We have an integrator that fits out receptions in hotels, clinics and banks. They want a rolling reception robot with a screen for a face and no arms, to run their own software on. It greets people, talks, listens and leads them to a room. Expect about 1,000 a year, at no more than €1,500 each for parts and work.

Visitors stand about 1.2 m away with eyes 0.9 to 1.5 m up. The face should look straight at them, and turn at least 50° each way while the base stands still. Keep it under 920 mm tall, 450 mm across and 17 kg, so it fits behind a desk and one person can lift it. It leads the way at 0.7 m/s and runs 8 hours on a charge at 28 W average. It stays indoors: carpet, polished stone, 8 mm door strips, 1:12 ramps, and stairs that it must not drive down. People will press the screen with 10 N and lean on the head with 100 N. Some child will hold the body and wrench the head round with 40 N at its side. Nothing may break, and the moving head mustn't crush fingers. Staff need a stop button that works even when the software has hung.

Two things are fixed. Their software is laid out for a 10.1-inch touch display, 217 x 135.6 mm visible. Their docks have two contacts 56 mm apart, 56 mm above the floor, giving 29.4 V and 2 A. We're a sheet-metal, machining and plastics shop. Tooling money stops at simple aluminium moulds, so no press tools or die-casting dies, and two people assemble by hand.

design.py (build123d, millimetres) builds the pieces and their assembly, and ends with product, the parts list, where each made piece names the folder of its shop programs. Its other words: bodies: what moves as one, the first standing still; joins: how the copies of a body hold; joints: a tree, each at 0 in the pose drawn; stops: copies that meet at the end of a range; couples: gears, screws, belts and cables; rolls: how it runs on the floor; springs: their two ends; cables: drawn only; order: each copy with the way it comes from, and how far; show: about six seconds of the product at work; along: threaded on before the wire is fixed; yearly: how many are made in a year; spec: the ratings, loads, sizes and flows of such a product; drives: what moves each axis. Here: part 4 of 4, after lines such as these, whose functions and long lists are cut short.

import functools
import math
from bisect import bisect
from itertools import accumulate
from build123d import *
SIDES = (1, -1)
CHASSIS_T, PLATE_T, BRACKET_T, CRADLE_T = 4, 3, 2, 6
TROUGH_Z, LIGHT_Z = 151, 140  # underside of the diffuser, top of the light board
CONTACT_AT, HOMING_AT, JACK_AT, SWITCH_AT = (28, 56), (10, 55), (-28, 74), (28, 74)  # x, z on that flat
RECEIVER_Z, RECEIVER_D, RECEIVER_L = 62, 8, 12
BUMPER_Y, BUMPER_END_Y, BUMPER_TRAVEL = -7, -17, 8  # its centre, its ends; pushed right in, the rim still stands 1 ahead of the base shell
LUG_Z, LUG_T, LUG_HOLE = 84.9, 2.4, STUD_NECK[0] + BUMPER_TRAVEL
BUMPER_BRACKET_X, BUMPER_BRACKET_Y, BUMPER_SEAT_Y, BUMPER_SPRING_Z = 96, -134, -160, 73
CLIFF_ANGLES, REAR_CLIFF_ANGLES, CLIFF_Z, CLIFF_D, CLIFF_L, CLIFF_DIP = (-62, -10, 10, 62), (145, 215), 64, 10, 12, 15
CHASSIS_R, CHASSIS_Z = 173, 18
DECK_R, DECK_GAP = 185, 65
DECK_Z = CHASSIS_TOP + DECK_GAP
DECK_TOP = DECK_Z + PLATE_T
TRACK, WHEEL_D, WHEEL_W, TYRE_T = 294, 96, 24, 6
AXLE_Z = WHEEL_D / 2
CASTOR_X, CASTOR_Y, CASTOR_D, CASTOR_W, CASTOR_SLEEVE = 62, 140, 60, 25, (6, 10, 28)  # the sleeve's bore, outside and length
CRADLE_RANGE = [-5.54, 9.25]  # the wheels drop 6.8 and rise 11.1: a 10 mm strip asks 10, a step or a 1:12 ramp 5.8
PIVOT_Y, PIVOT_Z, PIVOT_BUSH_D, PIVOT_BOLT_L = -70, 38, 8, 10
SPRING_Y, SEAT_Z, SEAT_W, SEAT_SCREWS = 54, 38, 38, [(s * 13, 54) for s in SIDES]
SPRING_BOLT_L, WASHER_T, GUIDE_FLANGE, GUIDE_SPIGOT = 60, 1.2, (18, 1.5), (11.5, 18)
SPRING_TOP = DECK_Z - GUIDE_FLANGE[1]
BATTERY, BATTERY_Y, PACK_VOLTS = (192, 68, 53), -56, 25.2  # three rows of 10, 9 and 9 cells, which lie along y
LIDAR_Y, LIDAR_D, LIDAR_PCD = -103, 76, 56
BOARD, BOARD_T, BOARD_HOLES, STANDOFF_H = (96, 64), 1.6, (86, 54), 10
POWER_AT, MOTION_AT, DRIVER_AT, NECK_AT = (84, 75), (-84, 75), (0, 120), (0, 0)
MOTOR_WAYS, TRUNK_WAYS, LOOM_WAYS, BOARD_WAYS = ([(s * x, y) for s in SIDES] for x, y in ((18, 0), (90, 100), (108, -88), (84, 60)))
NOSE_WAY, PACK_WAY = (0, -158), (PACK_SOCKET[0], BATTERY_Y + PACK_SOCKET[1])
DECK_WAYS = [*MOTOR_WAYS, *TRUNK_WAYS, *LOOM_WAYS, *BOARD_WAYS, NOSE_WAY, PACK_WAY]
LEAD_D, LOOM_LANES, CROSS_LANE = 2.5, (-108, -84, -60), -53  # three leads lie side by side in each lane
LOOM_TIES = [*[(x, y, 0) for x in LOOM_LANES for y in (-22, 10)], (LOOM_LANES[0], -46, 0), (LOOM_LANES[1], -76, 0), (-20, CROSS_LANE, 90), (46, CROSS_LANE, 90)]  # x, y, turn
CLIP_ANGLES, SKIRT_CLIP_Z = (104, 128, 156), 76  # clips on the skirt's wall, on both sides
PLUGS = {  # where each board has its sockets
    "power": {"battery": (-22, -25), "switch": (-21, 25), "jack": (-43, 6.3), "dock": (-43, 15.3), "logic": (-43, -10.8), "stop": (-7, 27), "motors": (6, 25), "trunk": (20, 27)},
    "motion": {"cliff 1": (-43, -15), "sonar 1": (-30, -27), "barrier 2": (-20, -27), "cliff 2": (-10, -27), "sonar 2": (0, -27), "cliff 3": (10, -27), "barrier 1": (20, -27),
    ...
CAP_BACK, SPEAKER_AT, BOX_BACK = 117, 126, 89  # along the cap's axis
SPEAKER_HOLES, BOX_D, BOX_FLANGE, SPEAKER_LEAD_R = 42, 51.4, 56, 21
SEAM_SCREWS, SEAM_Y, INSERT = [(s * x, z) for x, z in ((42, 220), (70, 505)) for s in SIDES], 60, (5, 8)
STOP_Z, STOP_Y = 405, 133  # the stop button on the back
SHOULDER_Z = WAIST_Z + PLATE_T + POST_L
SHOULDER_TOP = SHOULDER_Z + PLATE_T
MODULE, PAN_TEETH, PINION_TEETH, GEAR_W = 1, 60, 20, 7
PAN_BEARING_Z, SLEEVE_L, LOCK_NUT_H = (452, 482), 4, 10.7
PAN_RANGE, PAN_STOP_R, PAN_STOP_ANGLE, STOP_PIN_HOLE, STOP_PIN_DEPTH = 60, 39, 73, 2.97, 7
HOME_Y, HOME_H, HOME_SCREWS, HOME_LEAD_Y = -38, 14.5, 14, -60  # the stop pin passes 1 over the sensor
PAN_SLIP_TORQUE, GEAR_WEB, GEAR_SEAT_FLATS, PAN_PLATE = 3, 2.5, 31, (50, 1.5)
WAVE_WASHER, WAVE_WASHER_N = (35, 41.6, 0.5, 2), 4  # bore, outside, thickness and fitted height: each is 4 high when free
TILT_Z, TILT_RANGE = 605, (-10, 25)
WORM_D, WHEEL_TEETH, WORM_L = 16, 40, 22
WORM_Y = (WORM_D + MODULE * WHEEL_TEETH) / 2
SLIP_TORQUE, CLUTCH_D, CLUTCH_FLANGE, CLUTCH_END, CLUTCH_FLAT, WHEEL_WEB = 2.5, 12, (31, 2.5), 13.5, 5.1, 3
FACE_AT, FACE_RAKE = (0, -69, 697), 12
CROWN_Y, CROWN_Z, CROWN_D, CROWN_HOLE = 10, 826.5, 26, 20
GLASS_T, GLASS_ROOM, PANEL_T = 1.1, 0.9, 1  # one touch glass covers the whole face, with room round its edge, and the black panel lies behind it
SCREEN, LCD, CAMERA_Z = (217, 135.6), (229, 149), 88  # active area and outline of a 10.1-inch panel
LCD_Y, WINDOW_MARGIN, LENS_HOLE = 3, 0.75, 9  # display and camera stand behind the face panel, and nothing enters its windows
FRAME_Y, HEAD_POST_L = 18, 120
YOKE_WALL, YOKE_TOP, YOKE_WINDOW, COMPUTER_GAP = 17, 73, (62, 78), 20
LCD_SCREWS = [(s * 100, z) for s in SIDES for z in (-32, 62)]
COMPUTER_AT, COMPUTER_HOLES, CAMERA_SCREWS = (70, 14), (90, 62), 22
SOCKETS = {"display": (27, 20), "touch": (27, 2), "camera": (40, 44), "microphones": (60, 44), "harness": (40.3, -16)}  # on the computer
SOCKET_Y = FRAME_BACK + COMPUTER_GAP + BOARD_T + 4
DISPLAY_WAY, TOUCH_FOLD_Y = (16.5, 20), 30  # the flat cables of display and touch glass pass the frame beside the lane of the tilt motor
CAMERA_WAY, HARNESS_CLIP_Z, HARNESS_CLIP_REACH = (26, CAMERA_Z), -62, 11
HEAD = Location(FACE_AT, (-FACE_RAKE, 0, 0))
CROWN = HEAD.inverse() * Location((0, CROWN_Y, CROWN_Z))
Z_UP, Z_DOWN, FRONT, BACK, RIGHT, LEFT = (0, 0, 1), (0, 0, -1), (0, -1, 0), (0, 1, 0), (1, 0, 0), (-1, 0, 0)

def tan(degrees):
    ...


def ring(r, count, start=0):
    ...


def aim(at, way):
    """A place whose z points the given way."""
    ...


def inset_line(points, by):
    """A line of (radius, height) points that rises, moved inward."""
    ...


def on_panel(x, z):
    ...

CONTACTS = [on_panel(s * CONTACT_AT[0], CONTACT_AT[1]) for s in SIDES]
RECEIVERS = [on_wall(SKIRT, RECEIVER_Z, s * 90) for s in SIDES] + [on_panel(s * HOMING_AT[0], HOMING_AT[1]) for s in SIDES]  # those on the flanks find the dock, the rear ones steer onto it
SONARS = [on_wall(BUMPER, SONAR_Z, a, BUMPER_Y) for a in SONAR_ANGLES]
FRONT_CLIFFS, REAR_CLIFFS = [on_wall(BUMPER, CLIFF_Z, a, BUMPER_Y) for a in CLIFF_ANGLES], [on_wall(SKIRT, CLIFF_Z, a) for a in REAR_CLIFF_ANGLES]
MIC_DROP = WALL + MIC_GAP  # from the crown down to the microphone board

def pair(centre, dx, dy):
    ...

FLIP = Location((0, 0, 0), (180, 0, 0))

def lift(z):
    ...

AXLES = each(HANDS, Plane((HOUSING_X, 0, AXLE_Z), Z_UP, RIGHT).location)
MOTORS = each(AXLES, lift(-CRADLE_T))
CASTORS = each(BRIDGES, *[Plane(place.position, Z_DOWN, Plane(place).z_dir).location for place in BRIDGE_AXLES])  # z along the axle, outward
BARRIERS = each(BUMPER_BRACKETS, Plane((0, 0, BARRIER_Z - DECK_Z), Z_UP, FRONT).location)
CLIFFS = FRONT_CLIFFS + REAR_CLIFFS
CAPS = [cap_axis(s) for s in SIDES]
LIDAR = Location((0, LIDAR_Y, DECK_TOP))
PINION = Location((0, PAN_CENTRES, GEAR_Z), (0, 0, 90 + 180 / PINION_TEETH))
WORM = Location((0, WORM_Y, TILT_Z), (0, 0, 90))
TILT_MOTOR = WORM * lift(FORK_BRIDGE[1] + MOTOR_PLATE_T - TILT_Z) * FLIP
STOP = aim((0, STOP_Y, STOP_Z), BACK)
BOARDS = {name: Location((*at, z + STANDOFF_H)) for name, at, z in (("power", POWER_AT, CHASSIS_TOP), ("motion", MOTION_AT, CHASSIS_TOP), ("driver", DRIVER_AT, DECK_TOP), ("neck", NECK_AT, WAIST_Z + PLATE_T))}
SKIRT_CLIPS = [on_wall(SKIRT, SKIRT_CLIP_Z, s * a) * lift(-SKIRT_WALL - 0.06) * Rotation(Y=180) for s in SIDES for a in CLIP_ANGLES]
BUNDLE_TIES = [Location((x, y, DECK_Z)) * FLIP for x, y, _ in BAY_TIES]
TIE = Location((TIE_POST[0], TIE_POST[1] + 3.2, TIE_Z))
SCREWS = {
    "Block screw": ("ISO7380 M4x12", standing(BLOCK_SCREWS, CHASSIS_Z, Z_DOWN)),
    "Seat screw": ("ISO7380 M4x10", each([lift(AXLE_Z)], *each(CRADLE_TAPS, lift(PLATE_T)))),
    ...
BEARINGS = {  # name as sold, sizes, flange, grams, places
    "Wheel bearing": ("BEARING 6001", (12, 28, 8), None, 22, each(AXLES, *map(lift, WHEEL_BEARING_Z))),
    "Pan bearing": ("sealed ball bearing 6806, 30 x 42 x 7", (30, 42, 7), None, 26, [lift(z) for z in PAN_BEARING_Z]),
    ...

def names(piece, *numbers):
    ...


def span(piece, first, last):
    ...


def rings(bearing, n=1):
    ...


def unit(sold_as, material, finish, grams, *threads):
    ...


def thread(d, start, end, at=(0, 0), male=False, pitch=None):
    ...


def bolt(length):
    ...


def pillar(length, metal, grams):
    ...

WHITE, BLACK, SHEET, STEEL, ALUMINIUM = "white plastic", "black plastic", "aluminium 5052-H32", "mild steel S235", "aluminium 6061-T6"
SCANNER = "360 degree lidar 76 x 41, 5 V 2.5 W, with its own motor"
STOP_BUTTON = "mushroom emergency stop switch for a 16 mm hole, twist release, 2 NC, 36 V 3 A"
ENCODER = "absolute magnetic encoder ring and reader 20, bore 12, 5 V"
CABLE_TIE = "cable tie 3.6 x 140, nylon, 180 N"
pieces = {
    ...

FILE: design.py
    "Battery": unit("lithium-ion pack 25.2 V 12 Ah, 28 cells 18650, with protection board and thermistor", "cells in a sleeve", "blue plastic", 1600),
    "Lidar base": unit(SCANNER, "ABS", BLACK, 110, *[thread(3, 0, 6, p) for p in ring(LIDAR_PCD / 2, 4, 45)]),
    "Lidar rotor": unit(SCANNER, "ABS", BLACK, 80),
    "Cliff sensor": unit("infrared time-of-flight cliff sensor 10 mm with a 15 degree window, 5 V, 100 readings a second", "ABS", BLACK, 4),
    "Light barrier": unit("slotted light barrier 5 V, 5 mm gap", "PC", BLACK, 2),
    "Home sensor": unit("inductive home sensor 5 V", "PBT", BLACK, 4),
    "Ultrasonic sensor": unit("ultrasonic range sensor 14 mm, 5 V", "ABS", BLACK, 8),
    "Dock receiver": unit("infrared dock receiver 8 mm, 5 V", "PC", "chrome", 2),
    "Encoder ring": unit(ENCODER, "steel", "dark grey steel", 12),
    "Encoder reader": unit(ENCODER, "PBT", BLACK, 5),
    "Charge socket": {"bought": "JACK 5.5x2.1"},
    "Socket nut": unit("hex panel nut M8x1", "brass", "nickel", 0.6, thread(8, 0, 2, pitch=1)),
    "Power switch": unit("latching push button 16 mm, 36 V 10 A", "stainless steel", "steel", 15, thread(16, 0, -13, male=True, pitch=1)),
    "Switch nut": unit("hex lock nut M16x1, 19 across flats, 2.5 high", "brass", "nickel", 2, thread(16, 0, 2.5, pitch=1)),
    "Stop button body": unit(STOP_BUTTON, "PA6", BLACK, 10, thread(16, 0, -10, male=True, pitch=1)),
    "Stop button head": unit(STOP_BUTTON, "PA6", "red plastic", 6),
    "Speaker": unit("loudspeaker with a 52 mm square frame, 4 ohm 5 W", "steel", "blackened steel", 106),
    "Display": unit("10.1 inch LCD 1280 x 800 with controller, 5 V 4 W", "glass", "#6f7f7c plastic", 320,
                    *[{**thread(3, 0, 0), "from": [x, FRAME_Y, z], "to": [x, FRAME_Y - 6, z]} for x, z in LCD_SCREWS]),
    "Touch glass": unit("toughened cover glass 1.1 with a 10.1 inch capacitive touch sensor, 5 V", "glass", "clear", 140),
    "Camera": unit("USB camera module 5 V, 5 megapixel", "ABS", "grey plastic", 8, *[thread(3, 0, 5.5, p) for p in pair((0, 0), CAMERA_SCREWS, 0)]),
    "Computer": unit("Android computer board 100 x 72, 24 V 8 W, with radio, CAN, audio amplifier and heat sink", "FR4", "dark green plastic", 110),
    "Microphone board": unit("USB microphone array 5 V, six microphones", "FR4", "dark green plastic", 16),
    "Rubber stop": unit("self-adhesive rubber foot 20 x 8, 6 kg", "rubber", "black rubber", 2.7),
    "Grommet": {**unit("rubber grommet for a 12 mm hole, 12 x 8, 3 mm panel", "rubber", "black rubber", 1), "flexible": True},
    "Large grommet": {**unit("rubber grommet for a 20 mm hole, 20 x 15, 3 mm panel", "rubber", "black rubber", 2.2), "flexible": True},
    **{tie: {**unit(CABLE_TIE, "pa66", BLACK, 0.7), "flexible": True} for tie in ("Cable tie", "Motor tie", "Loom tie", "Bundle tie")},
    "Skirt clip": unit("self-adhesive nylon cable clip 16 x 10, for two 2.5 mm leads", "PA6", BLACK, 0.5),
    "Snap bushing": unit("nylon snap bushing for a 28 mm hole, bore 22, 3 mm panel", "PA6", BLACK, 1.6),
    "Cable clip": unit("nylon P-clip 6 mm, 10 wide, M4, black", "pa6", BLACK, 0.7),
    "Battery pad": unit("self-adhesive foam strip 25 x 3, 120 long", "foam", "black foam", 1.2),
    "Cable sleeve": unit("nylon cable sleeve 18 x 20 x 9", "PA6", BLACK, 0.6),
    "Circlip": unit("bore circlip DIN 472 28 x 1.2, groove 29.4 x 1.3", "spring steel", "blackened steel", 2),
    "Snap ring": unit("bore circlip without lugs SB 42, groove 43.2 x 1.6", "spring steel", "blackened steel", 3),
    "Lock nut": unit("self-locking bearing nut GUK 30 with a nylon ring, M30x1.5", "steel", "zinc steel", 60, thread(30, 0, LOCK_NUT_H, pitch=1.5)),
    "Large washer": unit("large washer ISO 7093 M5", "steel", "zinc steel", 1.5),
    "Pivot bush": unit("flanged plain bush 6 x 8 x 6, flange 12, plastic", "filled pa6 with solid lubricant", "dark grey plastic", 0.29),
    **{name: unit(f"brass standoff M3 x {length} with a 6 mm stud, 5.5 across flats", "brass", "brass", length / 5, thread(3, 0, -6, male=True), thread(3, length, length - 6))
       for name, length in (("Board standoff", STANDOFF_H), ("Computer standoff", COMPUTER_GAP))},
    "Board spacer": unit("hexagon standoff M3 x 10, female-female, 5.5 across flats, brass", "brass", "brass", 1.76, thread(3, 0, STANDOFF_H / 2), thread(3, STANDOFF_H, STANDOFF_H / 2)),
    "Deck pillar": pillar(DECK_GAP, "brass", 21), "Stop post": pillar(20, "brass", 5), **dict.fromkeys(("Head post", "Harness post"), pillar(HEAD_POST_L, "aluminium", 13)),
    "Pivot bolt": bolt(PIVOT_BOLT_L), "Spring bolt": bolt(SPRING_BOLT_L),
    "Castor nut": {"bought": "ISO7040 M6"}, "Spring nut": {"bought": "ISO4032 M5"}, "Contact nut": {"bought": "ISO4032 M4"}, "Clip nut": {"bought": "ISO4032 M4"},
    "Clinch nut": {"bought": "CLINCH M4"}, "Insert": {"bought": "INSERT M4x8"},
    "Seam pillar": unit("aluminium hexagon pillar M4 x 120 with an 8 mm stud, 7 across flats", "aluminium", "aluminium", 14, thread(4, 0, -INSERT[1], male=True), thread(4, 2 * SEAM_Y, 2 * SEAM_Y - 6)),
    "Stop pin": unit("hardened dowel pin 3 m6 x 20, steel, ISO 8734", "hardened steel, 60 HRC", "ground steel", 1.1),
    "Tilt stop": unit("hardened dowel pin 6 m6 x 100, steel, ISO 8734", "hardened steel, 60 HRC", "ground steel", 22),
    "Disc spring": unit("disc spring DIN 2093 B 25, pressed to 1.1 high, 862 N", "spring steel 51CrV4", "blackened steel", 2.64), "Clutch nut": {"bought": "ISO4035 M12x1"},
    "Wave washer": {**unit("wave spring washer for bearing 6004, 41.6 x 35 x 0.5, 75 N", "spring steel", "bright steel", 1.56), "flexible": True},
    **{name: {"bought": size} for name, (size, _) in SCREWS.items()},
    **{f"{name} {part} ring": unit(sold_as, "bearing steel", "ground steel", round(share * grams, 1))
       for name, (sold_as, _, _, grams, _) in BEARINGS.items() for part, share in (("outer", 0.65), ("inner", 0.35))},
}

WHEELS = {1: "left wheel", 2: "right wheel"}  # as the robot sees them
CASTOR_WHEELS = {1: "front left castor", 2: "front right castor", 3: "rear right castor", 4: "rear left castor"}
PAN_CLUTCH = ["Pan gear-1", "Pan pressure plate-1", *span("Wave washer", 1, WAVE_WASHER_N), "Pan clutch nut-1"]
bodies = {
    "base": ["Chassis plate-1"],
    **{wheel: [f"{p}-{n}" for p in ("Wheel shaft", "Wheel hub", "Tyre", "Large washer", "Wheel screw", "Wheel set screw", "Wheel motor shaft")] + names("Wheel bearing inner ring", 2 * n - 1, 2 * n)
       for n, wheel in WHEELS.items()},
    "cradle": ["Drive cradle-1", "Spring seat-1", *[f"{p}-{n}" for p in ("Pivot bush", "Wheel motor", "Bearing housing", "Circlip") for n in WHEELS], *span("Wheel bearing outer ring", 1, 4),
               *[copy for kind in ("Wheel motor", "Housing", "Seat") for copy in names(f"{kind} screw")]],
    **{castor: [f"Castor wheel-{n}"] for n, castor in CASTOR_WHEELS.items()},
    "bumper": ["Bumper-1", "Bumper rim-1", *span("Ultrasonic sensor", 1, 3), *span("Cliff sensor", 1, 4)],
    "lidar": ["Lidar rotor-1"],
    "pan rotor": ["Pan pinion-1", "Pan motor shaft-1", "Neck set screw-1"],
    "neck": ["Pan spindle-1", *PAN_CLUTCH, "Stop pin-1", "Bearing spacer-1", "Nut sleeve-1", "Lock nut-1", *names("Pan bearing inner ring", 1, 2), "Neck collar-1", "Neck cover-1", "Tilt fork-1", "Tilt stop-1", "Cable sleeve-1",
             "Lower worm bearing outer ring-1", "Upper worm bearing outer ring-1", *names("Tilt bearing outer ring", 1, 2), "Motor plate-1", "Tilt motor-1", "Motor tie-1", "Encoder reader-1",
             *[copy for kind in ("Fork", "Neck", "Tilt motor", "Motor plate") for copy in names(f"{kind} screw")]],
    "tilt rotor": ["Worm-1", "Tilt motor shaft-1", "Neck set screw-2", "Lower worm bearing inner ring-1", "Upper worm bearing inner ring-1"],
    "head": ["Tilt pin-1", "Clutch hub-1", "Worm wheel-1", "Pressure plate-1", "Disc spring-1", "Clutch nut-1", "Encoder ring-1", *names("Tilt bearing inner ring", 1, 2), *names("Tilt hub", 1, 2), "Head frame-1", "Head yoke-1", *span("Clinch nut", 1, 4),
             *span("Head post", 1, 4), "Display-1", "Camera-1", "Computer-1", *span("Computer standoff", 1, 4), *span("Board screw", 17, 20), "Grommet-2", "Large grommet-2", "Cable clip-1", "Clip nut-1",
             "Head front-1", "Head rear-1", "Face panel-1", "Touch glass-1", "Crown insert-1", "Microphone board-1", "Microphone seal-1",
             *[copy for kind in ("Tilt set", "Hub", "Yoke", "Display", "Face", "Head", "Clip", "Crown") for copy in names(f"{kind} screw")]],
}

BUSHING_NAMES, CLIP_NAMES, LOOM_TIE_NAMES, BUNDLE_TIE_NAMES = (
    span(piece, 1, len(places)) for piece, places in (("Snap bushing", DECK_WAYS), ("Skirt clip", SKIRT_CLIPS), ("Loom tie", LOOM_TIES), ("Bundle tie", BUNDLE_TIES)))

# "glue" is adhesive tape under the touch glass, the face panel, the microphone seal, the rubber stop, the pad and the skirt's clips
# Thread locker, which is not listed, holds the set screws, the wheel screws, the drives' screws, the pivot bolts, the spring nut and both clutch nuts
joins = [
    *[[f"Wheel bearing outer ring-{n}", f"Bearing housing-{(n + 1) // 2}", "press"] for n in (1, 2, 3, 4)],
    *[[f"Wheel bearing inner ring-{n}", f"Wheel shaft-{(n + 1) // 2}", "press"] for n in (1, 2, 3, 4)],
    *[[f"{a}-{n}", b.format(n), how] for n in (1, 2) for a, b, how in (
        ("Tyre", "Wheel hub-{}", "overmould"), ("Circlip", "Bearing housing-{}", "snap"), ("Pivot bush", "Drive cradle-1", "press"),
        ("Pan bearing outer ring", "Pan housing-1", "press"), ("Tilt bearing outer ring", "Tilt fork-1", "press"))],
    *[[sensor, "Bumper-1", "glue"] for sensor in span("Ultrasonic sensor", 1, 3) + span("Cliff sensor", 1, 4)],
    *[[sensor, "Skirt-1", "glue"] for sensor in span("Dock receiver", 1, 4) + names("Cliff sensor", 5, 6)],
    *[[clip, "Skirt-1", "glue"] for clip in CLIP_NAMES],
    *[[tie, "Deck-1", "tie"] for tie in LOOM_TIE_NAMES + BUNDLE_TIE_NAMES],
    *[[bushing, "Deck-1", "snap"] for bushing in BUSHING_NAMES],
    *[[insert, "Torso front-1", "press"] for insert in span("Insert", 1, 4)], *[[nut, "Head yoke-1", "press"] for nut in span("Clinch nut", 1, 4)],
    *[[f"{end} worm bearing {part} ring-1", seat, "press"] for end in ("Lower", "Upper") for part, seat in (("outer", "Tilt fork-1"), ("inner", "Worm-1"))],
    ["Snap ring-1", "Pan housing-1", "snap"], ["Stop pin-1", "Pan spindle-1", "press"], ["Tilt stop-1", "Tilt fork-1", "press"], ["Microphone seal-1", "Microphone board-1", "glue"],
    ["Encoder ring-1", "Clutch hub-1", "glue"], ["Cable sleeve-1", "Tilt fork-1", "glue"], ["Bumper rim-1", "Bumper-1", "glue"], ["Face panel-1", "Head front-1", "glue"], ["Rubber stop-1", "Deck-1", "glue"],
    ["Battery pad-1", "Battery strap-1", "glue"], ["Touch glass-1", "Face panel-1", "glue"], ["Cable tie-1", "Harness post-1", "tie"], ["Motor tie-1", "Tilt motor-1", "tie"],
    ["Grommet-1", "Shoulder plate-1", "snap"], ["Grommet-2", "Head frame-1", "snap"], ["Large grommet-1", "Waist plate-1", "snap"], ["Large grommet-2", "Head frame-1", "snap"],
]


def hinge(name, on, at, axis, moves=None, **more):
    return {"name": name, "type": "hinge", "on": on, "moves": moves or name, "at": list(at), "axis": list(axis), **more}

joints = [
    hinge("cradle", "base", (0, PIVOT_Y, PIVOT_Z), RIGHT, range=CRADLE_RANGE, lifted=True),  # it hangs at its lower stop when the robot is lifted; in use it follows dips and sills
    hinge("left wheel", "cradle", (TRACK / 2, 0, AXLE_Z), RIGHT), hinge("right wheel", "cradle", (-TRACK / 2, 0, AXLE_Z), RIGHT),
    hinge("pan", "base", (0, 0, PAN_BEARING_Z[1]), Z_UP, "neck", range=[-PAN_RANGE, PAN_RANGE]),
    hinge("pan rotor", "base", PINION.position, Z_UP),
    hinge("tilt", "neck", (0, 0, TILT_Z), LEFT, "head", range=list(TILT_RANGE)),
    hinge("tilt rotor", "neck", WORM.position, Z_UP),
    hinge("lidar", "base", LIDAR.position, Z_UP),
    *[hinge(castor, "base", (CASTORS[n - 1] * lift(CASTOR_SLEEVE[2] / 2)).position, RIGHT) for n, castor in CASTOR_WHEELS.items()],
    {"name": "bumper", "type": "slide", "on": "base", "moves": "bumper", "at": [0, BUMPER_BRACKET_Y, LUG_Z], "axis": list(BACK), "range": [0, BUMPER_TRAVEL]},  # it also skews and shifts sideways
]


def way_of(place):
    return list(Plane(place).z_dir)


def put(what, way=None, travel=60):
    step = {"put": [what] if isinstance(what, str) else list(what)}
    return {**step, "from": list(way), "travel": travel} if way else step


def drive_in(piece, *numbers):
    """Screws of one kind that go in the same way."""
    return put(names(piece, *numbers), way_of(SCREWS[piece][1][numbers[0] - 1 if numbers else 0]), 25)


def tied(ties):
    return [{"put": [tie], "in_place": "tied"} for tie in ties]


def four(n):
    return range(4 * n - 3, 4 * n + 1)


def group(name, steps, way, travel):
    return [{"group": name, "steps": steps}, put(f"@{name}", way, travel)]


def chassis_board_steps(piece, n):
    """It is screwed from below with its spacers, and so can slide out sideways under the deck."""
    return [*group(piece.lower(), [put(piece), put(names("Board spacer", *four(n)), Z_DOWN, 10), drive_in("Board screw", *four(n))], Z_UP, 70), drive_in("Spacer screw", *four(n))]


def board_steps(piece, n, standoffs, way=Z_UP):
    return [put(standoffs, way, 20), put(piece, way, 30), drive_in("Board screw", *four(n))]


def drive_steps(n):
    out = way_of(AXLES[n - 1])
    back = [-v for v in out]
    return [
        {"put": [f"Wheel motor-{n}", f"Wheel motor shaft-{n}"], "path": [[26 * v for v in back], [0, 0, 60]]}, drive_in("Wheel motor screw", *four(n)),
        *group(f"bearing unit {n}", [
            put(f"Bearing housing-{n}"),
            *group(f"shaft {n}", [put(f"Wheel shaft-{n}"), put(rings("Wheel bearing", 2 * n - 1), back, 15), put(rings("Wheel bearing", 2 * n), out, 30)], out, 40),
            put(f"Circlip-{n}", out, 20)], out, 30),
        drive_in("Housing screw", *four(n)), drive_in("Wheel set screw", n),
        *group(f"wheel {n}", [put(f"Wheel hub-{n}"), put(f"Tyre-{n}", out, 30)], out, 40),
        put(f"Large washer-{n}", out, 10), drive_in("Wheel screw", n),
        put(f"Pivot bush-{n}", out, 10), put(f"Pivot block-{n}", out, 20), put(f"Pivot bolt-{n}", back, 25)]


def castor_steps(n):
    steps = [put(f"Castor bridge-{n}")]
    for k in (2 * n - 1, 2 * n):
        out = way_of(CASTORS[k - 1])
        steps += [put([f"Castor stem-{k}", f"Castor wheel-{k}"], out, 40), put(f"Castor screw-{k}", out, 45), put(f"Castor nut-{k}", [-v for v in out], 15)]
    return [*group(f"castors {n}", steps, (FRONT, BACK)[n - 1], 70), drive_in("Bridge screw", *four(n))]


def bracket_steps(n):
    steps = [put(f"Bumper bracket-{n}"), drive_in("Pilot screw", n), put(f"Light barrier-{n}", FRONT, 20), drive_in("Sensor screw", 2 * n - 1, 2 * n)]
    return group(f"bumper bracket {n}", steps, Z_DOWN, 20)


def sensor_steps(piece, places, first=1):
    return [put(f"{piece}-{n}", way_of(place), 20) for n, place in enumerate(places, first)]


def speaker_steps(n):
    """Cap, speaker and box slide from behind into the front shell's half of the opening."""
    back = way_of(CAPS[n - 1] * FLIP)
    return group(f"speaker {n}", [put(f"Shoulder cap-{n}"), put(f"Speaker-{n}", back, 20), put(f"Speaker box-{n}", back, 45), drive_in("Speaker screw", *four(n))], BACK, 130)


HEAD_BACKWARD, HEAD_FORWARD, HEAD_UP = (way_of(HEAD * aim((0, 0, 0), way)) for way in (BACK, FRONT, Z_UP))
PANEL_OUT, PANEL_IN = way_of(CONTACTS[0]), way_of(CONTACTS[0] * FLIP)
NECK_STEPS = [  # both joints are finished on the bench, and go into the shoulder plate as one cartridge
    put("Tilt fork-1"), put("Tilt stop-1", RIGHT, 80), put("Cable sleeve-1", Z_DOWN, 12), put("Neck cover-1", Z_DOWN, 75), drive_in("Neck screw", 1), drive_in("Neck screw", 2), put("Neck collar-1", Z_DOWN, 25),
    *group("spindle", [put("Pan spindle-1"), put("Stop pin-1", FRONT, 12)], Z_DOWN, 20), drive_in("Fork screw"), *[put(copy, Z_DOWN, 70) for copy in PAN_CLUTCH],
    *group("pan bearings", [put("Pan housing-1"), put(rings("Pan bearing", 1), Z_UP, 50), put("Bearing spacer-1", Z_UP, 45), put(rings("Pan bearing", 2), Z_UP, 20), put("Snap ring-1", Z_UP, 10)], Z_DOWN, 65),
    put("Nut sleeve-1", Z_DOWN, 20), put("Lock nut-1", Z_DOWN, 15),
    put(rings("Lower worm bearing"), Z_UP, 55), put("Worm-1", Z_UP, 55), put(rings("Upper worm bearing"), Z_UP, 12), put(rings("Tilt bearing", 1), RIGHT, 12), put(rings("Tilt bearing", 2), LEFT, 12),
    {"group": "clutch", "steps": [put("Clutch hub-1"), *[put(f"{piece}-1", RIGHT, 25) for piece in ("Worm wheel", "Pressure plate", "Disc spring", "Clutch nut")], put("Encoder ring-1", LEFT, 10)]},
    {"put": ["@clutch"], "path": [[0, -25, 0], [0, 0, 70]]},
    put("Tilt pin-1", RIGHT, 80),
    put("Tilt hub-1", RIGHT, 30), put("Tilt hub-2", LEFT, 30), drive_in("Tilt set screw"), put("Encoder reader-1", FRONT, 15), drive_in("Neck screw", 3, 4),
    *group("tilt motor", [put("Motor plate-1"), put(["Tilt motor-1", "Tilt motor shaft-1"], Z_UP, 25), drive_in("Tilt motor screw")], Z_UP, 20),
    drive_in("Motor plate screw"), drive_in("Neck set screw", 2)]
order = [
    put("Chassis plate-1"), put(span("Deck pillar", 1, 6), Z_UP, 20), drive_in("Pillar screw", *range(1, 7)),
    *castor_steps(1), *castor_steps(2),
    *group("strap", [put("Battery strap-1"), put("Battery pad-1", Z_DOWN, 60)], Z_UP, 80), drive_in("Bracket screw"),  # its feet reach under the pivot bolts' heads
    *group("drives", [put("Drive cradle-1"), *drive_steps(1), *drive_steps(2)], Z_UP, 100), drive_in("Block screw"),
    *chassis_board_steps("Power board-1", 1), *chassis_board_steps("Motion board-1", 2),
    *group("deck", [
        put("Deck-1"), put("Rubber stop-1", Z_DOWN, 15), put(BUSHING_NAMES, Z_UP, 15), put(["Lidar base-1", "Lidar rotor-1"], Z_UP, 20), drive_in("Lidar screw"),
        # The spring is threaded on its bolt in the hand, and goes onto the deck closed up between its seat and its guide.
        *group("spring", [put("Spring bolt-1"), put("Spring seat-1", Z_UP, 65), put("Drive spring-1", Z_UP, 60), put("Spring guide-1", Z_UP, 35)], Z_DOWN, 20), put("Spring nut-1", Z_UP, 15),
        *bracket_steps(1), *bracket_steps(2), drive_in("Hanger screw"), put(names("Bumper spring", 1, 2), FRONT, 30),
        *group("bumper", [put("Bumper-1"), put("Bumper rim-1", FRONT, 200), *sensor_steps("Ultrasonic sensor", SONARS), *sensor_steps("Cliff sensor", FRONT_CLIFFS)], FRONT, 180),
        put(span("Bumper stud", 1, 4), Z_DOWN, 10), drive_in("Stud screw"), *tied(LOOM_TIE_NAMES),
        put(span("Frame post", 1, 4), Z_UP, 20), drive_in("Post screw", *four(1)), *board_steps("Driver board-1", 3, span("Board standoff", 1, 4))], Z_UP, 90),
    drive_in("Pillar screw", *range(7, 13)), put(names("Seat screw"), BACK, 150), *tied(BUNDLE_TIE_NAMES),
    *group("base covers", [put("Dome-1"), put("Diffuser-1", Z_DOWN, 45), put("Light board-1", Z_DOWN, 30), drive_in("Light screw"), put("Base shell-1", Z_DOWN, 20), drive_in("Dome screw")], Z_UP, 210),
    drive_in("Base screw"),
    *group("waist", [
        put("Waist plate-1"), put("Large grommet-1", Z_UP, 10),
        put([*span("Frame post", 5, 8), "Harness post-1"], Z_UP, 20), drive_in("Post screw", *four(2)), drive_in("Pillar screw", 15)], Z_UP, 20),
    drive_in("Post screw", *four(3)), *board_steps("Neck board-1", 4, span("Board standoff", 5, 8)),
    *group("shoulders", [
        put("Shoulder plate-1"), put(["Pan motor-1", "Pan motor shaft-1"], Z_DOWN, 40), drive_in("Pan motor screw"), put(names("Stop post", 1, 2), Z_UP, 20), drive_in("Pillar screw", 13, 14),
        put("Grommet-1", Z_UP, 10), put("Home sensor-1", Z_UP, 20), drive_in("Sensor screw", 5, 6),
        *group("neck", NECK_STEPS, Z_UP, 90), drive_in("Pan housing screw"),
        {"put": ["Pan pinion-1"], "path": [[0, 0, 12], [0, 80, 0]]}, drive_in("Neck set screw", 1)], Z_UP, 90),
    drive_in("Post screw", *four(4)), *tied(["Cable tie-1", "Motor tie-1"]),
    *group("head frame", [
        put("Head frame-1"), put(["Grommet-2", "Large grommet-2"], HEAD_BACKWARD, 10),
        *group("yoke", [put("Head yoke-1"), put(span("Clinch nut", 1, 4), HEAD_BACKWARD, 10), put("Cable clip-1", LEFT, 20), drive_in("Clip screw"), put("Clip nut-1", LEFT, 10)], HEAD_BACKWARD, 20),
        drive_in("Yoke screw"),
        put(span("Head post", 1, 4), HEAD_BACKWARD, 20), drive_in("Head screw", *four(1)), put(["Display-1", "Camera-1"], HEAD_FORWARD, 20), drive_in("Display screw"),
        *board_steps("Computer-1", 5, span("Computer standoff", 1, 4), HEAD_BACKWARD)], HEAD_UP, 140),
    drive_in("Hub screw", 1, 2, 3), drive_in("Hub screw", 4, 5, 6),
    *group("face", [
        put("Head front-1"), *group("glass", [put("Touch glass-1"), put("Face panel-1", HEAD_BACKWARD, 10)], HEAD_FORWARD, 10), put("Crown insert-1", Z_UP, 15),
        *group("microphones", [put("Microphone board-1"), put("Microphone seal-1", Z_UP, 10)], Z_DOWN, 20), drive_in("Crown screw")], HEAD_FORWARD, 120),
    drive_in("Face screw"),
    {"put": ["Head rear-1"], "path": [[4 * v for v in HEAD_BACKWARD], [0, 150, 0]]}, drive_in("Head screw", *four(2)),
    *group("chest", [put("Torso front-1"), put(span("Insert", 1, 4), BACK, 15), put(span("Seam pillar", 1, 4), BACK, 15)], FRONT, 200),
    put(names("Chest screw"), BACK, 230), *speaker_steps(1), *speaker_steps(2),
    *group("back", [put("Torso rear-1"), put(["Stop button body-1", "Stop button head-1"], BACK, 50), put("Switch nut-2", FRONT, 40)], BACK, 160), put(names("Back screw"), BACK, 50),
    put("Battery-1", Z_DOWN, 70), put("Battery lid-1", Z_DOWN, 15), drive_in("Lid screw"),
    *group("skirt", [
        put("Skirt-1"), *sensor_steps("Dock receiver", RECEIVERS), *sensor_steps("Cliff sensor", REAR_CLIFFS, 5), *sensor_steps("Skirt clip", SKIRT_CLIPS),
        put([*names("Dock contact", 1, 2), "Charge socket-1", "Power switch-1"], PANEL_OUT, 25), put([*names("Contact nut", 1, 2), "Socket nut-1", "Switch nut-1"], PANEL_IN, 25)], Z_DOWN, 100),
    drive_in("Skirt screw"),
]


def cable(d, *points, finish="black rubber"):
    """A lead through corner points, each bent to 3.3 diameters. A body's name among them holds for the points after it."""
    body, corners = "base", []
    for point in points:
        if isinstance(point, str):
            body = point
        else:
            corners.append((body, Vector(point)))
    ways = [(b - a).normalized() for (_, a), (_, b) in zip(corners, corners[1:])]
    through = [(*corners[0], ways[0])]
    for (body, corner), before, after in zip(corners[1:], ways, ways[1:]):
        cut = 3.3 * d * tan(before.get_angle(after) / 2)
        through += [(body, corner - before * cut, before), (body, corner + after * cut, after)] if cut > 0.2 else [(body, corner, after)]
    through.append((*corners[-1], ways[-1]))
    return {"d": d, "finish": finish, "through": [[b, [round(v, 1) for v in p], [round(v, 3) for v in w]] for b, p, w in through]}


def plug(board, name, rise=None):
    """The way down onto a board's socket, from the height given."""
    place = BOARDS.get(board, lift(LIGHT_Z - BOARD_T))
    x, y, z = (place * Location((*PLUGS[board][name], BOARD_T))).position
    return [(x, y, rise), (x, y, z)]


def spot(place, x=0, y=0, z=0):
    return (place * Location((x, y, z))).position


def side_plug(name, way, reach):
    """The level way onto one of the driver board's side-entry sockets, from so far away."""
    mouth = spot(BOARDS["driver"], *PLUGS["driver"][name], BOARD_T + 4.5)
    return [mouth + Vector(way) * reach, mouth]


LIE_Z, ARCH_Z = DECK_TOP + LEAD_D / 2, DECK_TOP + 11  # of a lead on the deck, and over a bushing
LOOM_END = BOARD_WAYS[1]
LOOMS = [  # from the front to the bushing over the motion board
    [LOOM_WAYS[1], (LOOM_LANES[0], 20), (LOOM_END[0] - 6.5, LOOM_END[1])],
    [NOSE_WAY, (-40, -147), (LOOM_LANES[1], -90), (LOOM_END[0], LOOM_END[1] - 6)],
    [LOOM_WAYS[0], (72, CROSS_LANE), (LOOM_LANES[2], CROSS_LANE), (LOOM_LANES[2], 20), (LOOM_END[0] + 6.5, LOOM_END[1])]]


def arch(way, toward):
    """Out of a bushing and down onto the deck."""
    along = (Vector(toward) - Vector(way)).normalized()
    return [Vector(*way, z) + along * run for run, z in ((0, DECK_Z - 10), (0, ARCH_Z), (18, ARCH_Z), (34, LIE_Z))]


def loom_lead(name, loom, side, start):
    """From a front sensor up through the deck, along it beside two others, and down to the motion board."""
    line = inset_line(LOOMS[loom], side * LEAD_D)
    return cable(LEAD_D, *start, *arch(*line[:2]), *[(*p, LIE_Z) for p in line[1:-1]], *arch(line[-1], line[-2])[::-1], *plug("motion", name, 48))


def off_bumper(place, length, *via):
    """Out of a sensor's back, with slack for the bumper's travel."""
    bend = spot(place, z=-length - 10)
    return ["bumper", spot(place, z=-length), bend, "base", *[(*p, bend.Z) for p in via]]


def off_barrier(n):
    root, s = spot(BARRIERS[n - 1], 4.4, 0, 2), SIDES[n - 1]
    return [(root.X + s * 3, root.Y, root.Z), (s * 114, root.Y, root.Z), (s * 113, -118, root.Z), (s * 103, -93, root.Z)]


def along_skirt(side, level, after=0):
    """Through the clips on one side of the skirt, from an azimuth on; level is 1 for the upper lead and -1 for the lower."""
    clips = [clip for clip, angle in zip(SKIRT_CLIPS[SIDES.index(side) * len(CLIP_ANGLES):], CLIP_ANGLES) if angle > after]
    return [spot(clip, side * x, level * LEAD_D / 2, 2.8) for clip in clips for x in (9, -9)]


def through_bay(tie, slot, x, y):
    """Down in a slack loop that is long enough to lower the skirt, and forward through a place in a tie."""
    u, v, z = spot(BUNDLE_TIES[tie], slot[0], 0, slot[1])
    return [(x, y, 36), (u, v + 26 - 2 * slot[1], 36), (u, v + 19 - slot[1], z), (u, v - 14, z)]


def rear_lead(name, lane, *start):
    """From a sensor in the skirt to the motion board."""
    x, y, _ = start[-1]
    return cable(LEAD_D, *start, *through_bay(1, (2.6 * (lane // 2 - 1), LEAD_D * (0.5 + lane % 2)), x, y), *plug("motion", name, 66 - 3 * lane))


def through_deck(board, name, dx, dy, height):
    """From a socket up through the bushing over its board, so far off its middle."""
    (x, y, _), foot = plug(board, name)
    at = (math.copysign(TRUNK_WAYS[0][0], x) + dx, TRUNK_WAYS[0][1] + dy)
    return [foot, (x, y, 50), (*at, 76), (*at, height)]


def speaker_lead(n, core, finish):
    ends = [spot(CAPS[n - 1], SPEAKER_LEAD_R, core * SIDES[n - 1], z) for z in (SPEAKER_AT - 18, BOX_BACK - 23)]
    return cable(1.5, *ends, *[(x + core * SIDES[n - 1], y + core, z) for x, y, z in plug("neck", f"speaker {n}", 315)], finish=finish)


def through_tie(name, dx, dy, x, y):
    """From a socket of the neck board, through the tie on the harness post, to a place under the spindle."""
    return [*plug("neck", name, 330)[::-1], spot(TIE, dx, dy, -14), spot(TIE, dx, dy, 18), (x, y, 423)]


def at_socket(name, dx=0, dz=0):
    return spot(HEAD, SOCKETS[name][0] + dx, SOCKET_Y, SOCKETS[name][1] + dz)


def tilt_lead(core, finish):
    """Up through the spindle and over the fork, and under the tie on the motor's back to one of its terminals."""
    pole, x, back = spot(TILT_MOTOR, 0, 9 * core, -68.5), 1.2 * core - 3.4, WORM_Y + 13.9
    way, side = through_tie("tilt", core - 2.9, 0.7 * core + 4.9, x, -2), math.copysign(18.5, pole.X)
    return cable(1.8, *[(u + 1.2 * core, v, z) for u, v, z in way[:2]], *way[2:], "neck", (x, -2, 505), (x, -2, 568), (x, -28, 576), (x, -28, 645),
                 (side, 8, 645), (side, 37, 645), (pole.X, back, 671), (pole.X, back, pole.Z), pole, finish=finish)


# Supply rails
#   25.2 V, 12 Ah pack, 10 A fuse, power switch: 4.3 A with every motor at its rating, 9.5 A at their peak. Every thinner branch has its own fuse on the power board.
#   Charging, 29.4 V at 2 A, 3 A fuse: socket and dock contacts each have a diode on a copper pour (0.9 W, about 85 C), and behind both stands an electronic switch that limits to 2.2 A
#   and blocks backward, so the contacts are dead unless the dock feeds them. It is off unless the motion board asks for charge, and a comparator holds it off below 0 C and above 45 C in the pack.
#   25.2 V for the computer, 2 A fuse: 0.7 A. The computer gives 5 V to display, touch glass, camera and microphones.
#   25.2 V motor rail, behind a transistor and a relay in a row: both wheel bridges (1.3 A each, limited to 3.4 A), and the converter for 12 V.
#   12 V, 3 A fuse: the pan and tilt bridges on the neck board (0.7 A each, limited to 1.5 A). The driver and neck boards make their own 5 V for controller and encoders.
#   5 V, 2 A fuse, from the pack or from the charger, so also when the robot charges switched off: the motion board, lidar, sensors and lamps.
# Stopping
#   One contact of the stop button (0.5 A fuse) opens the coil of the 16 A relay, and the other the transistor's gate; either alone cuts the motor rail. The dropped relay lays the rail
#   on a 1 ohm resistor, into which the wheel motors brake through their bridges' diodes, also with the power off. The motion board arms again only after a reset, and never with the charger plugged in:
#   the relay closes first, without current, and the transistor then fills the rail's capacitors with 2 A. It reads the loop and the rail, and tries each of the two alone before it drives.
#   The worm holds the head, and a hand lifts it through the clutch.
# Who drives and reads what: computer, neck board and motion board share a CAN bus, and the driver board has a serial link to the motion board
#   Wheel motors, their Hall sensors and encoders: driver board, by the two motor cables. Pan motor, its encoder and the home sensor: neck board.
#   It zeroes the pan count whenever the stop pin passes the sensor, and seeks it anew when current or encoder show a push on the head.
#   Tilt motor and tilt encoder: neck board, by two leads through the spindle; it measures both neck motors' current, and backs off from an obstacle.
#   Speakers: the computer's amplifier, through the head harness and the neck board.
#   The sensors have open-collector outputs, which the controllers pull up to 3.3 V. The power board ties the ground to the frame, by one plated hole.
#   Lidar, cliff, ultrasonic, bumper and dock sensors, light board, pack voltage and thermistor, and the voltage on motor rail, socket and dock contacts: motion board. There is no brake coil and no fan.
#   The motion board also carries a tilt sensor. It holds the robot to 0.7 m/s, to 0.4 downhill, and to 0.05 before a contact and in reverse.
# A lead with several cores and its plugs are drawn as one cable that ends on its socket
RED, PACK_LEAD_Z = "red rubber", DECK_TOP + 15
CORES = [(1, RED), (-1, "black rubber")]
cables = [
    cable(5, (*PACK_WAY, CHASSIS_Z + BATTERY[2] + 6), *[(*p, PACK_LEAD_Z) for p in (PACK_WAY, (40, -22), (40, 44), BOARD_WAYS[0])], (*BOARD_WAYS[0], 74),
          *plug("power", "battery", 52), finish=RED),  # its bight lets the pack down before it is unplugged
    cable(4, spot(on_panel(*SWITCH_AT), z=-19), (28, 159, 74), (38, 159, 36), (36, 126, 36), (22.4, 147, 84.9), (22.4, 112, 84.9), *plug("power", "switch", 70), finish=RED),
    cable(LEAD_D, spot(on_panel(*JACK_AT), z=-13), (-28, 164, 74), (-2, 163, 72), *through_bay(0, (-3.2, 1.25), -2, 165), *plug("power", "jack", 76)),
    cable(LEAD_D, spot(CONTACTS[0], z=-10), (28, 172, 56), *through_bay(0, (-0.9, 3.75), 26, 172), *[(x, y + 1.3, z) for x, y, z in plug("power", "dock", 68)], finish=RED),
    cable(LEAD_D, spot(CONTACTS[1], z=-10), (-28, 172.5, 56), (-16, 172.5, 64), (18, 174, 64), *through_bay(0, (-3.2, 3.75), 18, 174), *[(x, y - 1.3, z) for x, y, z in plug("power", "dock", 72)]),
    cable(4, *plug("power", "logic", 64)[::-1], *plug("motion", "logic", 64), finish=RED),
    cable(4, plug("power", "motors")[1], *side_plug("motors", RIGHT, TRUNK_WAYS[0][0] - PLUGS["driver"]["motors"][0]), finish=RED),
    cable(5, *through_deck("power", "trunk", 5, -5.5, 113), (4, 45, 113), (4, 45, 333), *plug("neck", "trunk", 333)),
    cable(3.5, *through_deck("power", "stop", -7, -3.8, 120), (0, 50.5, 120), (0, 50.5, 325), (0, 78, 365), (0, 78, STOP_Z), spot(STOP, z=-34), finish="yellow rubber"),
    cable(3, *through_deck("motion", "link", 7, 3, 121), *plug("driver", "link", 121)),
    cable(3, *through_deck("motion", "bus", 3, -3, 113), (-3, 42, 113), (-3, 42, 343), *plug("neck", "bus", 343)),
    cable(3, *through_deck("motion", "light", -2, 3, 121), (-8, 48, 121), (-8, 48, 170), *plug("light", "light", 170)),
    cable(3, spot(LIDAR, 0, LIDAR_D / 2, 9), (0, -50, 99), (-44, -46, 103), (-48, 72, 103), *through_deck("motion", "lidar", -6, -3, 103)[::-1]),
    *[cable(4, "cradle", *[spot(MOTORS[n - 1], out, 0, -99) for out in (20.2, 26)], "base", *side_plug(f"motor {n}", FRONT, DRIVER_AT[1] + PLUGS["driver"]["motor 1"][1])) for n in WHEELS],
    loom_lead("cliff 1", 0, 1, off_bumper(CLIFFS[0], CLIFF_L, (-115, -86))), loom_lead("sonar 1", 0, 0, off_bumper(SONARS[0], 16, (-116, -118), (-109, -92))), loom_lead("barrier 2", 0, -1, off_barrier(2)),
    loom_lead("cliff 2", 1, 1, off_bumper(CLIFFS[1], CLIFF_L, (-4, -165))), loom_lead("sonar 2", 1, 0, off_bumper(SONARS[1], 16, (3, -161))), loom_lead("cliff 3", 1, -1, off_bumper(CLIFFS[2], CLIFF_L, (5, -154))),
    loom_lead("barrier 1", 2, 1, off_barrier(1)), loom_lead("sonar 3", 2, 0, off_bumper(SONARS[2], 16, (116, -118), (110, -91))), loom_lead("cliff 4", 2, -1, off_bumper(CLIFFS[3], CLIFF_L, (115, -84))),
    # The flank receivers' leads leave sideways, and stay on the skirt's wall, 25 from the tyres.
    rear_lead("receiver 2", 0, *[spot(RECEIVERS[1], -x, 0, -8.5) for x in (RECEIVER_D / 2, 12)], *along_skirt(-1, 1), (-34, 170, 79)),
    rear_lead("cliff 6", 1, *[spot(CLIFFS[5], -x, 0, -8.5) for x in (CLIFF_D / 2, 10)], *along_skirt(-1, -1, REAR_CLIFF_ANGLES[0]), (-39, 167, 72)),
    rear_lead("receiver 4", 4, spot(RECEIVERS[3], z=-RECEIVER_L), (-10, 169, 55)), rear_lead("receiver 3", 5, spot(RECEIVERS[2], z=-RECEIVER_L), (10, 169, 55)),
    rear_lead("cliff 5", 3, *[spot(CLIFFS[4], x, 0, -8.5) for x in (CLIFF_D / 2, 10)], *along_skirt(1, -1, REAR_CLIFF_ANGLES[0]), (44, 168, 79), (-16, 168, 79)),
    rear_lead("receiver 1", 2, *[spot(RECEIVERS[0], x, 0, -8.5) for x in (RECEIVER_D / 2, 12)], *along_skirt(1, 1), (44, 170, 82), (-22, 169, 82)),
    cable(4, (10, 42, SHOULDER_Z - 70.3), (10, 42, 385), *plug("neck", "pan", 355)),
    cable(2.5, (0, HOME_Y - 3.5, SHOULDER_TOP + 9), (0, HOME_LEAD_Y, SHOULDER_TOP + 9), (0, HOME_LEAD_Y, 365), *plug("neck", "home", 323)),
    *[speaker_lead(n, core, finish) for n in (1, 2) for core, finish in CORES],
    cable(6, *through_tie("head", 2, 3.3, 3, -2), "neck", (3, -2, 505), (3, -2, 573), (3, -38, 573), "head", at_socket("harness", dz=-94), at_socket("harness", dz=-5)),
    *[tilt_lead(core, finish) for core, finish in CORES],
    cable(2.5, *through_tie("encoder", -5.4, 1.6, -7.7, -1), "neck", (-7.7, -1, 505), (-7.7, -1, 540), (-11, -10, 561), (-11, -17.5, 579), (-11, -17.5, 587)),
    cable(1, "head", *[spot(HEAD, DISPLAY_WAY[0], y, DISPLAY_WAY[1]) for y in (13, SOCKET_Y)], at_socket("display", dx=-7), finish="orange plastic"),
    cable(0.3, "head", *[spot(HEAD, DISPLAY_WAY[0], y, z) for y, z in ((GLASS_T, -66.8), (LCD_Y - 0.45, -68), (LCD_Y - 0.45, -75.5), (14.5, -75.5), (14.5, DISPLAY_WAY[1] - 4), (TOUCH_FOLD_Y, DISPLAY_WAY[1] - 4))],
          *[spot(HEAD, DISPLAY_WAY[0], y, SOCKETS["touch"][1]) for y in (TOUCH_FOLD_Y, SOCKET_Y)], at_socket("touch", dx=-7), finish="orange plastic"),
    cable(2, "head", spot(HEAD, 15, 13, CAMERA_Z), *[spot(HEAD, CAMERA_WAY[0], y, CAMERA_Z) for y in (13, SOCKET_Y)], at_socket("camera", dz=20), at_socket("camera", dz=5)),
    cable(2.5, "head", spot(HEAD * CROWN, 16, 0, -MIC_DROP - BOARD_T), spot(HEAD * CROWN, 16, 0, -35), at_socket("microphones", dz=26), at_socket("microphones", dz=5)),
]

product = {
    "name": "Reception robot with a screen head",
    "yearly": 1000,
    "pieces": pieces,
    "bodies": bodies,
    "joins": joins,
    "joints": joints,
    "stops": [
        *[{"joint": "bumper", "at": end, "between": ["Bumper-1", "Bumper stud-1"]} for end in (0, BUMPER_TRAVEL)],
        {"joint": "cradle", "at": CRADLE_RANGE[0], "between": ["Spring seat-1", "Spring bolt-1"]}, {"joint": "cradle", "at": CRADLE_RANGE[1], "between": ["Drive cradle-1", "Rubber stop-1"]}],
    "couples": [
        {"follows": "pan rotor", "drive": "pan", "ratio": -PAN_TEETH / PINION_TEETH, "between": ["Pan pinion-1", "Pan gear-1"]},
        {"follows": "tilt rotor", "drive": "tilt", "ratio": WHEEL_TEETH, "between": ["Worm-1", "Worm wheel-1"]}],
    "springs": [
        {"copy": "Drive spring-1", "from": ["cradle", [0, SPRING_Y, SEAT_Z + PLATE_T]], "to": ["base", [0, SPRING_Y, SPRING_TOP]]},
        *[{"copy": f"Bumper spring-{n}", "from": ["base", [s * BUMPER_BRACKET_X, BUMPER_BRACKET_Y, BUMPER_SPRING_Z]], "to": ["bumper", [s * BUMPER_BRACKET_X, BUMPER_SEAT_Y, BUMPER_SPRING_Z]]}
          for n, s in zip((1, 2), SIDES)]],
    "rolls": {"along": list(FRONT), "wheels": [["left wheel", "Tyre-1"], ["right wheel", "Tyre-2"], *[[castor, f"Castor wheel-{n}"] for n, castor in CASTOR_WHEELS.items()]]},
    "drives": [
        *[{"joint": wheel, "by": [f"Wheel motor-{n}", f"Wheel motor shaft-{n}"], "rated": 1.05, "peak": 2.6, "speed": 960} for n, wheel in WHEELS.items()],
        {"joint": "pan", "by": ["Pan motor-1", "Pan motor shaft-1"], "rated": 1.9, "peak": PAN_SLIP_TORQUE, "speed": 70},  # motor and gears give 4 N m, and the clutch passes less
        {"joint": "tilt", "by": ["Tilt motor-1", "Tilt motor shaft-1"], "rated": SLIP_TORQUE, "peak": SLIP_TORQUE, "speed": 33},  # motor and worm give 3 N m, and the clutch passes less
        {"joint": "lidar", "by": ["Lidar base-1", "Lidar rotor-1"], "rated": 0.005, "peak": 0.01, "speed": 3600}],
    "cables": cables,
    "order": order,
    "show": [
        {"move": {"roll": 300, "lidar": 1440}, "seconds": 1.5}, {"light": True, "seconds": 0.3}, {"move": {"pan": 40, "lidar": 2160}, "seconds": 0.8},
        {"move": {"pan": -35, "tilt": 22, "lidar": 3240}, "seconds": 1.3}, {"move": {"tilt": -8, "lidar": 3960}, "seconds": 1},
        {"move": {"roll": 600, "pan": 0, "tilt": 0, "lidar": 5400}, "seconds": 1.5}],
    "spec": {
        "size": [404, 409, 828],
        "grams": 14000,
        "volts": PACK_VOLTS, "watts": 28, "run_hours": 8,
        "loads": [  # a finger on the screen, and a hand that leans on the crown
            {"on": "Touch glass-1", "newtons": 10, "way": HEAD_BACKWARD, "at": list(FACE_AT)},
            {"on": "Head front-1", "newtons": 100, "way": list(Z_DOWN), "at": [0, CROWN_Y, CROWN_Z]}]},
}
